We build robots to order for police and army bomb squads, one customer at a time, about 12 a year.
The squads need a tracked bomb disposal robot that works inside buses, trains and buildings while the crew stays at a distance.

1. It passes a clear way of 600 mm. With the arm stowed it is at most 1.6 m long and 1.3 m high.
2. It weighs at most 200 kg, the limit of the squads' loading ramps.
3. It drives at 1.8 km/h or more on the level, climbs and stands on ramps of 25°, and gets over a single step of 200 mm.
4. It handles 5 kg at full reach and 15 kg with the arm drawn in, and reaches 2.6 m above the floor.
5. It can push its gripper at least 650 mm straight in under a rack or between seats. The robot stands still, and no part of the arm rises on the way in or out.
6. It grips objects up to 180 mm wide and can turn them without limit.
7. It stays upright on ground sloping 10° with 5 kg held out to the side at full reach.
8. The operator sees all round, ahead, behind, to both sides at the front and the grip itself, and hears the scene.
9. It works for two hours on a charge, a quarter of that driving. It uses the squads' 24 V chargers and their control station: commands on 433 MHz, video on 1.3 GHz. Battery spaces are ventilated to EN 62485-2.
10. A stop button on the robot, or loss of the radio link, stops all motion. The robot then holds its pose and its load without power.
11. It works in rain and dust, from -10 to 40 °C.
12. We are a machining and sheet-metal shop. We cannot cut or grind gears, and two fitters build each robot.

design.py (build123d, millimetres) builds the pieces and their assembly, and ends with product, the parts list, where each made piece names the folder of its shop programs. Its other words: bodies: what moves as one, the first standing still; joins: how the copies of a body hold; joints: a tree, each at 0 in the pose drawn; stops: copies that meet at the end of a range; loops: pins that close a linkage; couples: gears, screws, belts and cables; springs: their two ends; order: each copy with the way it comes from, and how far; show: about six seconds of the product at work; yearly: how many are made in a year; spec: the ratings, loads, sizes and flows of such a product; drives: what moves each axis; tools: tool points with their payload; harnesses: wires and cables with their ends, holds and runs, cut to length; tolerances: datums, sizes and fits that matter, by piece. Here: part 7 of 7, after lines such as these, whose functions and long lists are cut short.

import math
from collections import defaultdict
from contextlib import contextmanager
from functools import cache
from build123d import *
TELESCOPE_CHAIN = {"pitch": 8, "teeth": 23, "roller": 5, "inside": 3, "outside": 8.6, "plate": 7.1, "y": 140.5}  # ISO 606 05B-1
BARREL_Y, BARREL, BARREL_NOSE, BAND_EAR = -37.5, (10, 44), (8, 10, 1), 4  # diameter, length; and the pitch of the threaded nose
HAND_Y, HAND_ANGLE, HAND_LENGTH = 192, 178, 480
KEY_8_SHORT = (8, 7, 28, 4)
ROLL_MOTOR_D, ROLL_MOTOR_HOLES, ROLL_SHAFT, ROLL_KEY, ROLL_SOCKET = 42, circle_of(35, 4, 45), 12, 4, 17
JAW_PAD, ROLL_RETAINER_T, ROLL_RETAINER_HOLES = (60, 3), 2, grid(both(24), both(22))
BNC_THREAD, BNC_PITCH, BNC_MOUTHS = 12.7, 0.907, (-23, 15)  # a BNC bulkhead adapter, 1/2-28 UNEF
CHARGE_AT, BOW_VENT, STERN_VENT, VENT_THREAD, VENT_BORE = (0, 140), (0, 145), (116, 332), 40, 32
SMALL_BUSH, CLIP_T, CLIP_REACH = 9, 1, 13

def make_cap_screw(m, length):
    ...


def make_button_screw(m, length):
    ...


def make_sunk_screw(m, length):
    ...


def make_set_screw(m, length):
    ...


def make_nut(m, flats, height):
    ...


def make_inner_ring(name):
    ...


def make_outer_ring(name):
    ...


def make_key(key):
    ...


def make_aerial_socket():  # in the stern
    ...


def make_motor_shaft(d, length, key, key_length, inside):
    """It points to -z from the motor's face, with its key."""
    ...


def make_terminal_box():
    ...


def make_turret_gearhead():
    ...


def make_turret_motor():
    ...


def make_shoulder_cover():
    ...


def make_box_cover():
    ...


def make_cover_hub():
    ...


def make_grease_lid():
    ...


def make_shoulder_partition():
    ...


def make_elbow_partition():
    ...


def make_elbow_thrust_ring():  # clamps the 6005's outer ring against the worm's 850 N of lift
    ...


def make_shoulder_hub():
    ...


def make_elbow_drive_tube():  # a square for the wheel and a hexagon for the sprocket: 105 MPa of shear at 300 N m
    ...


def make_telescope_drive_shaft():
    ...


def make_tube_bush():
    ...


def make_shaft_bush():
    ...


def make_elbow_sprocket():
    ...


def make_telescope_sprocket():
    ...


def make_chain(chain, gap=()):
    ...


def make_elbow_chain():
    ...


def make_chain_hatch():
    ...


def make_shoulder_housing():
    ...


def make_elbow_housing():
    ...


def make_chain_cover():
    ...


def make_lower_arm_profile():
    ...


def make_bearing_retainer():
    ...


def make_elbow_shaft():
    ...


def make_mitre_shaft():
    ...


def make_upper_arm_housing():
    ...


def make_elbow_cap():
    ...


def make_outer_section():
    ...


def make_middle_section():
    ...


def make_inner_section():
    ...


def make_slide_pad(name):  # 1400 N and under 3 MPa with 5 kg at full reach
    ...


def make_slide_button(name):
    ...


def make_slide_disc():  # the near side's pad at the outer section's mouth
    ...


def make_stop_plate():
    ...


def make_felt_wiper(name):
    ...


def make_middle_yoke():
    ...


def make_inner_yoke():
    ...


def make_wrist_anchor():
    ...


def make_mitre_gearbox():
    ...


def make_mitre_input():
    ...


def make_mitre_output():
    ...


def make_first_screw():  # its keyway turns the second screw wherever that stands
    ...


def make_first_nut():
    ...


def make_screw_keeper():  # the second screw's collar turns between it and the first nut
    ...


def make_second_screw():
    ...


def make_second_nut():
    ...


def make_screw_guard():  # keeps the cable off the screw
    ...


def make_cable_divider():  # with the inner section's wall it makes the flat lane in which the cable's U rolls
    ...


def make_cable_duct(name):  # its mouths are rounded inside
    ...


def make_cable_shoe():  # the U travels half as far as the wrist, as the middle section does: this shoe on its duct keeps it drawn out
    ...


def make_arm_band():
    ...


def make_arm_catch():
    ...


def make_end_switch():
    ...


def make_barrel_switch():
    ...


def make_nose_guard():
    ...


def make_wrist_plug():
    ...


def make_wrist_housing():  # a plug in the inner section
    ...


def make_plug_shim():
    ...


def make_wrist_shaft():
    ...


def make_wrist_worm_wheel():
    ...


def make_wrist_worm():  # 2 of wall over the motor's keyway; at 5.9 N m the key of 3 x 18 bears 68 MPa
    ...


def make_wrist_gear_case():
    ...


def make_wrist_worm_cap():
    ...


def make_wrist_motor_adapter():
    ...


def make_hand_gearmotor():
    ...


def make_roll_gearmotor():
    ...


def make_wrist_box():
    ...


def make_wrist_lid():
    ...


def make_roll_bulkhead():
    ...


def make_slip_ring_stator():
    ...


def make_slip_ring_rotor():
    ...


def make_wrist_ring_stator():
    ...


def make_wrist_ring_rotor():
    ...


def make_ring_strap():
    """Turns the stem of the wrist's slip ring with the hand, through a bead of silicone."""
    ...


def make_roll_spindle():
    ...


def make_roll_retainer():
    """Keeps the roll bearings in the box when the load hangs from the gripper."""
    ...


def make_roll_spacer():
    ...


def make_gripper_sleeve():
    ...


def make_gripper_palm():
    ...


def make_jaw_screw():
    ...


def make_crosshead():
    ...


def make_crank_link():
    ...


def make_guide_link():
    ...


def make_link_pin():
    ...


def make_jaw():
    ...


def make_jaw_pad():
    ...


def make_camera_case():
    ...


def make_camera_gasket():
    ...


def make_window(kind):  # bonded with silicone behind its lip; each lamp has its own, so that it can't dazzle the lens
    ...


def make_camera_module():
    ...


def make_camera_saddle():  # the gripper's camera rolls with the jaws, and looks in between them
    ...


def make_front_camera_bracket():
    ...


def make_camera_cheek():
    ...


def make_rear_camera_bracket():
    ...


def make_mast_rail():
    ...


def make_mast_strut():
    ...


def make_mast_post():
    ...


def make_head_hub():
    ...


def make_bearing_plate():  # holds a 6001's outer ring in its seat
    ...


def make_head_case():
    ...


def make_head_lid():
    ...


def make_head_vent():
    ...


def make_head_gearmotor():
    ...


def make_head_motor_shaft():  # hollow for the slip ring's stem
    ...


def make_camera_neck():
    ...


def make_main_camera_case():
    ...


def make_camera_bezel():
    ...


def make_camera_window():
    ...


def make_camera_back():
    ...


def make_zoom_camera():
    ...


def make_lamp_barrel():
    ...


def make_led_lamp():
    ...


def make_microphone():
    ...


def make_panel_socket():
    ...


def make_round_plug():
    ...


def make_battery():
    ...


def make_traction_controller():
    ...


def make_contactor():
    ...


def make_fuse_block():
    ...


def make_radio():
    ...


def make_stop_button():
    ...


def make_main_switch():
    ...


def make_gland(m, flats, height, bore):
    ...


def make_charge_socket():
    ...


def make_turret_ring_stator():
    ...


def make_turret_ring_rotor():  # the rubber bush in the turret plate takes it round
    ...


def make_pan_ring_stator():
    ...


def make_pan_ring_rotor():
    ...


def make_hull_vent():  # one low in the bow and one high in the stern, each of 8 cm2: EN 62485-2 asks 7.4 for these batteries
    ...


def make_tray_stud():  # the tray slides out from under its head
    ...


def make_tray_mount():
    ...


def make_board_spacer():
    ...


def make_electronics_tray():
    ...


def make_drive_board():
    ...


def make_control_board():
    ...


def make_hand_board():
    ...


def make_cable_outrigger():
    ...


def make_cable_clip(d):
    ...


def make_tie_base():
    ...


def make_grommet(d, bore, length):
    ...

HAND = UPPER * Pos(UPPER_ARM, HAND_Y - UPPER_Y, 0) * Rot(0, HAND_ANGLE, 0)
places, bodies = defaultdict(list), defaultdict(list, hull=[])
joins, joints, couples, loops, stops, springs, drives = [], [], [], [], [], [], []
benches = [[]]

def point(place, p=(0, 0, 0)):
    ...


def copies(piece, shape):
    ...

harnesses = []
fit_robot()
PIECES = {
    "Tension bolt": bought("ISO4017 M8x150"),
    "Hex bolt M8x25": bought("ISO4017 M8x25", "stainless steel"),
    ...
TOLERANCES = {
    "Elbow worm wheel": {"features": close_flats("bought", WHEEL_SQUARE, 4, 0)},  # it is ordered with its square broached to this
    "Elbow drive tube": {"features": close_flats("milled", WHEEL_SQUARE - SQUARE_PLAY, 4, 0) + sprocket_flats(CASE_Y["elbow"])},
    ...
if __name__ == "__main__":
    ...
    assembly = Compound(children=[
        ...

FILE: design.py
        *copies("Arm terminal box", make_terminal_box()),  # Arm terminal box
        *copies("Telescope terminal box", make_terminal_box()),  # Telescope terminal box
        *copies("Turret terminal box", make_terminal_box()),  # Turret terminal box
        *copies("Arm motor shaft", make_motor_shaft(12, 44, 4, 28, 29.9)),  # Arm motor shaft
        *copies("Telescope motor shaft", make_motor_shaft(12, 44, 4, 28, 29.9)),  # Telescope motor shaft
        *copies("Turret motor shaft", make_motor_shaft(12, 44, 4, 28, 29.9)),  # Turret motor shaft
        *copies("Turret gearhead", make_turret_gearhead()),  # Turret gearhead
        *copies("Turret motor", make_turret_motor()),  # Turret motor
        *copies("Shoulder cover", make_shoulder_cover()),  # Shoulder cover
        *copies("Box cover", make_box_cover()),  # Box cover
        *copies("Cover hub", make_cover_hub()),  # Cover hub
        *copies("Grease lid", make_grease_lid()),  # Grease lid
        *copies("Shoulder partition", make_shoulder_partition()),  # Shoulder partition
        *copies("Elbow partition", make_elbow_partition()),  # Elbow partition
        *copies("Elbow thrust ring", make_elbow_thrust_ring()),  # Elbow thrust ring
        *copies("Shoulder hub", make_shoulder_hub()),  # Shoulder hub
        *copies("Elbow drive tube", make_elbow_drive_tube()),  # Elbow drive tube
        *copies("Telescope drive shaft", make_telescope_drive_shaft()),  # Telescope drive shaft
        *copies("Tube bush", make_tube_bush()),  # Tube bush
        *copies("Shaft bush", make_shaft_bush()),  # Shaft bush
        *copies("Elbow sprocket", make_elbow_sprocket()),  # Elbow sprocket
        *copies("Telescope sprocket", make_telescope_sprocket()),  # Telescope sprocket
        *copies("Elbow chain", make_elbow_chain()),  # Elbow chain
        *copies("Telescope chain", make_chain(TELESCOPE_CHAIN)),  # Telescope chain
        *copies("Chain hatch", make_chain_hatch()),  # Chain hatch
        *copies("Shoulder housing", make_shoulder_housing()),  # Shoulder housing
        *copies("Elbow housing", make_elbow_housing()),  # Elbow housing
        *copies("Chain cover", make_chain_cover()),  # Chain cover
        *copies("Lower arm profile", make_lower_arm_profile()),  # Lower arm profile
        *copies("Bearing retainer", make_bearing_retainer()),  # Bearing retainer
        *copies("Elbow shaft", make_elbow_shaft()),  # Elbow shaft
        *copies("Mitre shaft", make_mitre_shaft()),  # Mitre shaft
        *copies("Upper arm housing", make_upper_arm_housing()),  # Upper arm housing
        *copies("Elbow cap", make_elbow_cap()),  # Elbow cap
        *copies("Outer section", make_outer_section()),  # Outer section
        *copies("Middle section", make_middle_section()),  # Middle section
        *copies("Inner section", make_inner_section()),  # Inner section
        *copies("Middle slide pad", make_slide_pad("middle")),  # Middle slide pad
        *copies("Inner slide pad", make_slide_pad("inner")),  # Inner slide pad
        *copies("Middle slide button", make_slide_button("middle")),  # Middle slide button
        *copies("Inner slide button", make_slide_button("inner")),  # Inner slide button
        *copies("Slide disc", make_slide_disc()),  # Slide disc
        *copies("Stop plate", make_stop_plate()),  # Stop plate
        *copies("Middle felt wiper", make_felt_wiper("middle")),  # Middle felt wiper
        *copies("Inner felt wiper", make_felt_wiper("inner")),  # Inner felt wiper
        *copies("Middle yoke", make_middle_yoke()),  # Middle yoke
        *copies("Inner yoke", make_inner_yoke()),  # Inner yoke
        *copies("Wrist anchor", make_wrist_anchor()),  # Wrist anchor
        *copies("Mitre gearbox", make_mitre_gearbox()),  # Mitre gearbox
        *copies("Mitre input", make_mitre_input()),  # Mitre input
        *copies("Mitre output", make_mitre_output()),  # Mitre output
        *copies("First screw", make_first_screw()),  # First screw
        *copies("First nut", make_first_nut()),  # First nut
        *copies("Second screw", make_second_screw()),  # Second screw
        *copies("Second nut", make_second_nut()),  # Second nut
        *copies("Screw keeper", make_screw_keeper()),  # Screw keeper
        *copies("Cable divider", make_cable_divider()),  # Cable divider
        *copies("Fixed cable duct", make_cable_duct("fixed")),  # Fixed cable duct
        *copies("Sliding cable duct", make_cable_duct("sliding")),  # Sliding cable duct
        *copies("Cable shoe", make_cable_shoe()),  # Cable shoe
        *copies("Screw guard", make_screw_guard()),  # Screw guard
        *copies("Arm band", make_arm_band()),  # Arm band
        *copies("Arm catch", make_arm_catch()),  # Arm catch
        *copies("Nose guard", make_nose_guard()),  # Nose guard
        *copies("End switch", make_end_switch()),  # End switch
        *copies("Barrel switch", make_barrel_switch()),  # Barrel switch
        *copies("Barrel switch nut", make_nut(BARREL_NOSE[0], 12, 4)),  # Barrel switch nut
        *copies("Wrist housing", make_wrist_housing()),  # Wrist housing
        *copies("Plug shim", make_plug_shim()),  # Plug shim
        *copies("Wrist plug", make_wrist_plug()),  # Wrist plug
        *copies("Key 8x7x28", make_key(KEY_8_SHORT)),  # Key 8x7x28
        *copies("Wrist shaft", make_wrist_shaft()),  # Wrist shaft
        *copies("Wrist worm wheel", make_wrist_worm_wheel()),  # Wrist worm wheel
        *copies("Wrist worm", make_wrist_worm()),  # Wrist worm
        *copies("Wrist gear case", make_wrist_gear_case()),  # Wrist gear case
        *copies("Wrist worm cap", make_wrist_worm_cap()),  # Wrist worm cap
        *copies("Wrist motor adapter", make_wrist_motor_adapter()),  # Wrist motor adapter
        *copies("Pitch gearmotor", make_hand_gearmotor()),  # Pitch gearmotor
        *copies("Roll gearmotor", make_roll_gearmotor()),  # Roll gearmotor
        *copies("Jaw gearmotor", make_hand_gearmotor()),  # Jaw gearmotor
        *copies("Pitch motor shaft", make_motor_shaft(8, 22, 3, 18, 19.9)),  # Pitch motor shaft
        *copies("Roll motor shaft", make_motor_shaft(ROLL_SHAFT, 26, ROLL_KEY, 16, 19.9)),  # Roll motor shaft
        *copies("Jaw motor shaft", make_motor_shaft(8, 18, 3, 14, 19.9)),  # Jaw motor shaft
        *copies("Wrist box", make_wrist_box()),  # Wrist box
        *copies("Wrist lid", make_wrist_lid()),  # Wrist lid
        *copies("Roll bulkhead", make_roll_bulkhead()),  # Roll bulkhead
        *copies("Slip ring stator", make_slip_ring_stator()),  # Slip ring stator
        *copies("Slip ring rotor", make_slip_ring_rotor()),  # Slip ring rotor
        *copies("Wrist ring stator", make_wrist_ring_stator()),  # Wrist ring stator
        *copies("Wrist ring rotor", make_wrist_ring_rotor()),  # Wrist ring rotor
        *copies("Ring strap", make_ring_strap()),  # Ring strap
        *copies("Roll spindle", make_roll_spindle()),  # Roll spindle
        *copies("Roll retainer", make_roll_retainer()),  # Roll retainer
        *copies("Roll spacer", make_roll_spacer()),  # Roll spacer
        *copies("Gripper sleeve", make_gripper_sleeve()),  # Gripper sleeve
        *copies("Gripper palm", make_gripper_palm()),  # Gripper palm
        *copies("Jaw screw", make_jaw_screw()),  # Jaw screw
        *copies("Crosshead", make_crosshead()),  # Crosshead
        *copies("Crank link", make_crank_link()),  # Crank link
        *copies("Guide link", make_guide_link()),  # Guide link
        *copies("Link pin", make_link_pin()),  # Link pin
        *copies("Jaw", make_jaw()),  # Jaw
        *copies("Jaw pad", make_jaw_pad()),  # Jaw pad
        *copies("Camera case", make_camera_case()),  # Camera case
        *copies("Track camera case", make_camera_case()),  # Track camera case
        *copies("Camera module", make_camera_module()),  # Camera module
        *copies("Lens window", make_window("Lens")),  # Lens window
        *copies("Lamp window", make_window("Lamp")),  # Lamp window
        *copies("Camera gasket", make_camera_gasket()),  # Camera gasket
        *copies("Camera saddle", make_camera_saddle()),  # Camera saddle
        *copies("Front camera bracket", make_front_camera_bracket()),  # Front camera bracket
        *copies("Camera cheek", make_camera_cheek()),  # Camera cheek
        *copies("Rear camera bracket", make_rear_camera_bracket()),  # Rear camera bracket
        *copies("Mast rail", make_mast_rail()),  # Mast rail
        *copies("Mast strut", make_mast_strut()),  # Mast strut
        *copies("Mast post", make_mast_post()),  # Mast post
        *copies("Head hub", make_head_hub()),  # Head hub
        *copies("Bearing plate", make_bearing_plate()),  # Bearing plate
        *copies("Head case", make_head_case()),  # Head case
        *copies("Head lid", make_head_lid()),  # Head lid
        *copies("Head gearmotor", make_head_gearmotor()),  # Head gearmotor
        *copies("Head motor shaft", make_head_motor_shaft()),  # Head motor shaft
        *copies("Camera neck", make_camera_neck()),  # Camera neck
        *copies("Main camera case", make_main_camera_case()),  # Main camera case
        *copies("Camera bezel", make_camera_bezel()),  # Camera bezel
        *copies("Camera window", make_camera_window()),  # Camera window
        *copies("Camera back", make_camera_back()),  # Camera back
        *copies("Zoom camera", make_zoom_camera()),  # Zoom camera
        *copies("Lamp barrel", make_lamp_barrel()),  # Lamp barrel
        *copies("LED lamp", make_led_lamp()),  # LED lamp
        *copies("Microphone", make_microphone()),  # Microphone
        *copies("Panel socket", make_panel_socket()),  # Panel socket
        *copies("Round plug", make_round_plug()),  # Round plug
        *copies("Battery", make_battery()),  # Battery
        *copies("Traction controller", make_traction_controller()),  # Traction controller
        *copies("Contactor", make_contactor()),  # Contactor
        *copies("Fuse block", make_fuse_block()),  # Fuse block
        *copies("Command radio", make_radio()),  # Command radio
        *copies("Video radio", make_radio()),  # Video radio
        *copies("Stop button", make_stop_button()),  # Stop button
        *copies("Button nut", make_nut(22, 28, 5)),  # Button nut
        *copies("Main switch", make_main_switch()),  # Main switch
        *copies("Gland M12", make_gland(12, 15, 22, 6.5)),  # Gland M12
        *copies("Signal gland", make_gland(12, 15, 22, 4.1)),  # Signal gland
        *copies("Gland M20", make_gland(20, 24, 27, 12)),  # Gland M20
        *copies("Charge socket", make_charge_socket()),  # Charge socket
        *copies("Turret ring stator", make_turret_ring_stator()),  # Turret ring stator
        *copies("Turret ring rotor", make_turret_ring_rotor()),  # Turret ring rotor
        *copies("Pan ring stator", make_pan_ring_stator()),  # Pan ring stator
        *copies("Pan ring rotor", make_pan_ring_rotor()),  # Pan ring rotor
        *copies("Hull vent", make_hull_vent()),  # Hull vent
        *copies("Head vent", make_head_vent()),  # Head vent
        *copies("Vent nut", make_nut(VENT_THREAD, 46, 6)),  # Vent nut
        *copies("Aerial socket", make_aerial_socket()),  # Aerial socket
        *copies("Aerial socket nut", make_nut(BNC_THREAD, 16, 3)),  # Aerial socket nut
        *copies("Tray stud", make_tray_stud()),  # Tray stud
        *copies("Tray mount", make_tray_mount()),  # Tray mount
        *copies("Board spacer", make_board_spacer()),  # Board spacer
        *copies("Electronics tray", make_electronics_tray()),  # Electronics tray
        *copies("Drive board", make_drive_board()),  # Drive board
        *copies("Control board", make_control_board()),  # Control board
        *copies("Hand board", make_hand_board()),  # Hand board
        *copies("Cable outrigger", make_cable_outrigger()),  # Cable outrigger
        *copies("Cable clip 4", make_cable_clip(4)),  # Cable clip 4
        *copies("Cable clip 7", make_cable_clip(7)),  # Cable clip 7
        *copies("Cable clip 15", make_cable_clip(15)),  # Cable clip 15
        *copies("Tie base", make_tie_base()),  # Tie base
        *copies("Cable bush", make_grommet(SMALL_BUSH, 4.5, 5)),  # Cable bush
        *copies("Turret bush", make_grommet(33, 12.6, 12)),  # Turret bush
        *copies("Bearing RB5013 inner", make_inner_ring("RB5013")),  # Bearing RB5013 inner
        *copies("Bearing RB5013 outer", make_outer_ring("RB5013")),  # Bearing RB5013 outer
        *copies("Bearing 6001 inner", make_inner_ring("6001")),  # Bearing 6001 inner
        *copies("Bearing 6001 outer", make_outer_ring("6001")),  # Bearing 6001 outer
        *copies("Bearing 6004 inner", make_inner_ring("6004")),  # Bearing 6004 inner
        *copies("Bearing 6004 outer", make_outer_ring("6004")),  # Bearing 6004 outer
        *copies("Bearing 6005 inner", make_inner_ring("6005")),  # Bearing 6005 inner
        *copies("Bearing 6005 outer", make_outer_ring("6005")),  # Bearing 6005 outer
        *copies("Bearing 7002 inner", make_inner_ring("7002")),  # Bearing 7002 inner
        *copies("Bearing 7002 outer", make_outer_ring("7002")),  # Bearing 7002 outer
        *copies("Bearing 32004 inner", make_inner_ring("32004")),  # Bearing 32004 inner
        *copies("Bearing 32004 outer", make_outer_ring("32004")),  # Bearing 32004 outer
        *copies("Bearing 32009 inner", make_inner_ring("32009")),  # Bearing 32009 inner
        *copies("Bearing 32009 outer", make_outer_ring("32009")),  # Bearing 32009 outer
        *copies("Button screw M3x6", make_button_screw(3, 6)),  # Button screw M3x6
        *copies("Button screw M3x8", make_button_screw(3, 8)),  # Button screw M3x8
        *copies("Button screw M3x10", make_button_screw(3, 10)),  # Button screw M3x10
        *copies("Button screw M3x20", make_button_screw(3, 20)),  # Button screw M3x20
        *copies("Button screw M4x5", make_button_screw(4, 5)),  # Button screw M4x5
        *copies("Button screw M4x6", make_button_screw(4, 6)),  # Button screw M4x6
        *copies("Button screw M4x8", make_button_screw(4, 8)),  # Button screw M4x8
        *copies("Button screw M4x10", make_button_screw(4, 10)),  # Button screw M4x10
        *copies("Button screw M4x12", make_button_screw(4, 12)),  # Button screw M4x12
        *copies("Button screw M4x14", make_button_screw(4, 14)),  # Button screw M4x14
        *copies("Button screw M4x16", make_button_screw(4, 16)),  # Button screw M4x16
        *copies("Button screw M4x20", make_button_screw(4, 20)),  # Button screw M4x20
        *copies("Button screw M4x30", make_button_screw(4, 30)),  # Button screw M4x30
        *copies("Button screw M5x12", make_button_screw(5, 12)),  # Button screw M5x12
        *copies("Button screw M5x16", make_button_screw(5, 16)),  # Button screw M5x16
        *copies("Button screw M5x25", make_button_screw(5, 25)),  # Button screw M5x25
        *copies("Button screw M5x30", make_button_screw(5, 30)),  # Button screw M5x30
        *copies("Button screw M6x10", make_button_screw(6, 10)),  # Button screw M6x10
        *copies("Button screw M6x12", make_button_screw(6, 12)),  # Button screw M6x12
        *copies("Button screw M6x16", make_button_screw(6, 16)),  # Button screw M6x16
        *copies("Button screw M6x20", make_button_screw(6, 20)),  # Button screw M6x20
        *copies("Button screw M6x30", make_button_screw(6, 30)),  # Button screw M6x30
        *copies("Button screw M8x12", make_button_screw(8, 12)),  # Button screw M8x12
        *copies("Cap screw M3x8", make_cap_screw(3, 8)),  # Cap screw M3x8
        *copies("Cap screw M3x10", make_cap_screw(3, 10)),  # Cap screw M3x10
        *copies("Cap screw M3x12", make_cap_screw(3, 12)),  # Cap screw M3x12
        *copies("Cap screw M4x8", make_cap_screw(4, 8)),  # Cap screw M4x8
        *copies("Cap screw M4x10", make_cap_screw(4, 10)),  # Cap screw M4x10
        *copies("Cap screw M4x12", make_cap_screw(4, 12)),  # Cap screw M4x12
        *copies("Cap screw M4x16", make_cap_screw(4, 16)),  # Cap screw M4x16
        *copies("Cap screw M4x25", make_cap_screw(4, 25)),  # Cap screw M4x25
        *copies("Cap screw M4x50", make_cap_screw(4, 50)),  # Cap screw M4x50
        *copies("Cap screw M4x55", make_cap_screw(4, 55)),  # Cap screw M4x55
        *copies("Cap screw M5x12", make_cap_screw(5, 12)),  # Cap screw M5x12
        *copies("Cap screw M5x16", make_cap_screw(5, 16)),  # Cap screw M5x16
        *copies("Cap screw M5x20", make_cap_screw(5, 20)),  # Cap screw M5x20
        *copies("Cap screw M5x25", make_cap_screw(5, 25)),  # Cap screw M5x25
        *copies("Cap screw M5x40", make_cap_screw(5, 40)),  # Cap screw M5x40
        *copies("Cap screw M5x50", make_cap_screw(5, 50)),  # Cap screw M5x50
        *copies("Cap screw M6x10", make_cap_screw(6, 10)),  # Cap screw M6x10
        *copies("Cap screw M6x20", make_cap_screw(6, 20)),  # Cap screw M6x20
        *copies("Cap screw M6x25", make_cap_screw(6, 25)),  # Cap screw M6x25
        *copies("Cap screw M6x30", make_cap_screw(6, 30)),  # Cap screw M6x30
        *copies("Cap screw M6x50", make_cap_screw(6, 50)),  # Cap screw M6x50
        *copies("Cap screw M6x60", make_cap_screw(6, 60)),  # Cap screw M6x60
        *copies("Cap screw M8x20", make_cap_screw(8, 20)),  # Cap screw M8x20
        *copies("Cap screw M8x25", make_cap_screw(8, 25)),  # Cap screw M8x25
        *copies("Set screw M5x10", make_set_screw(5, 10)),  # Set screw M5x10
        *copies("Set screw M5x16", make_set_screw(5, 16)),  # Set screw M5x16
        *copies("Set screw M6x6", make_set_screw(6, 6)),  # Set screw M6x6
        *copies("Set screw M6x16", make_set_screw(6, 16)),  # Set screw M6x16
        *copies("Set screw M6x30", make_set_screw(6, 30)),  # Set screw M6x30
        *copies("Set screw M6x40", make_set_screw(6, 40)),  # Set screw M6x40
        *copies("Sunk screw M4x12", make_sunk_screw(4, 12)),  # Sunk screw M4x12
        *copies("Sunk screw M5x25", make_sunk_screw(5, 25)),  # Sunk screw M5x25
    ])

product = {
    "name": "Tracked bomb disposal robot",
    "yearly": 12,
    "pieces": PIECES,
    "bodies": bodies,
    "joins": joins,
    "joints": joints,
    "stops": stops,
    "loops": loops,
    "couples": couples,
    "springs": springs,
    "drives": drives,
    "tools": [{"on": "Gripper palm-1", "at": point(HAND, (HAND_LENGTH - JAW_PAD[0] / 2, 0, 0)), "payload_kg": 5}],  # 15 kg folded; it reaches 2900 above the floor
    "harnesses": harnesses,
    "tolerances": TOLERANCES,
    "order": benches[0],
    "spec": {"grams": 200000, "volts": 24},
    "show": [
        {"move": {"right track": 360, "left track": 360, "front tracks": -24, "camera pan": 40, "elbow": 30}, "seconds": 1.2},
        {"move": {"shoulder": 95, "elbow": 75, "wrist pitch": 140, "turret": -20, "camera pan": 0, "jaws": 22}, "seconds": 1.7},
        {"move": {"telescope": 250, "wrist roll": 90, "camera tilt": -15}, "seconds": 1.2},
        {"move": {"jaws": 6}, "seconds": 0.5},
        {"move": {"shoulder": 65, "elbow": 90, "telescope": 60, "turret": 25, "right track": 0, "left track": 0}, "seconds": 1.4}],
}
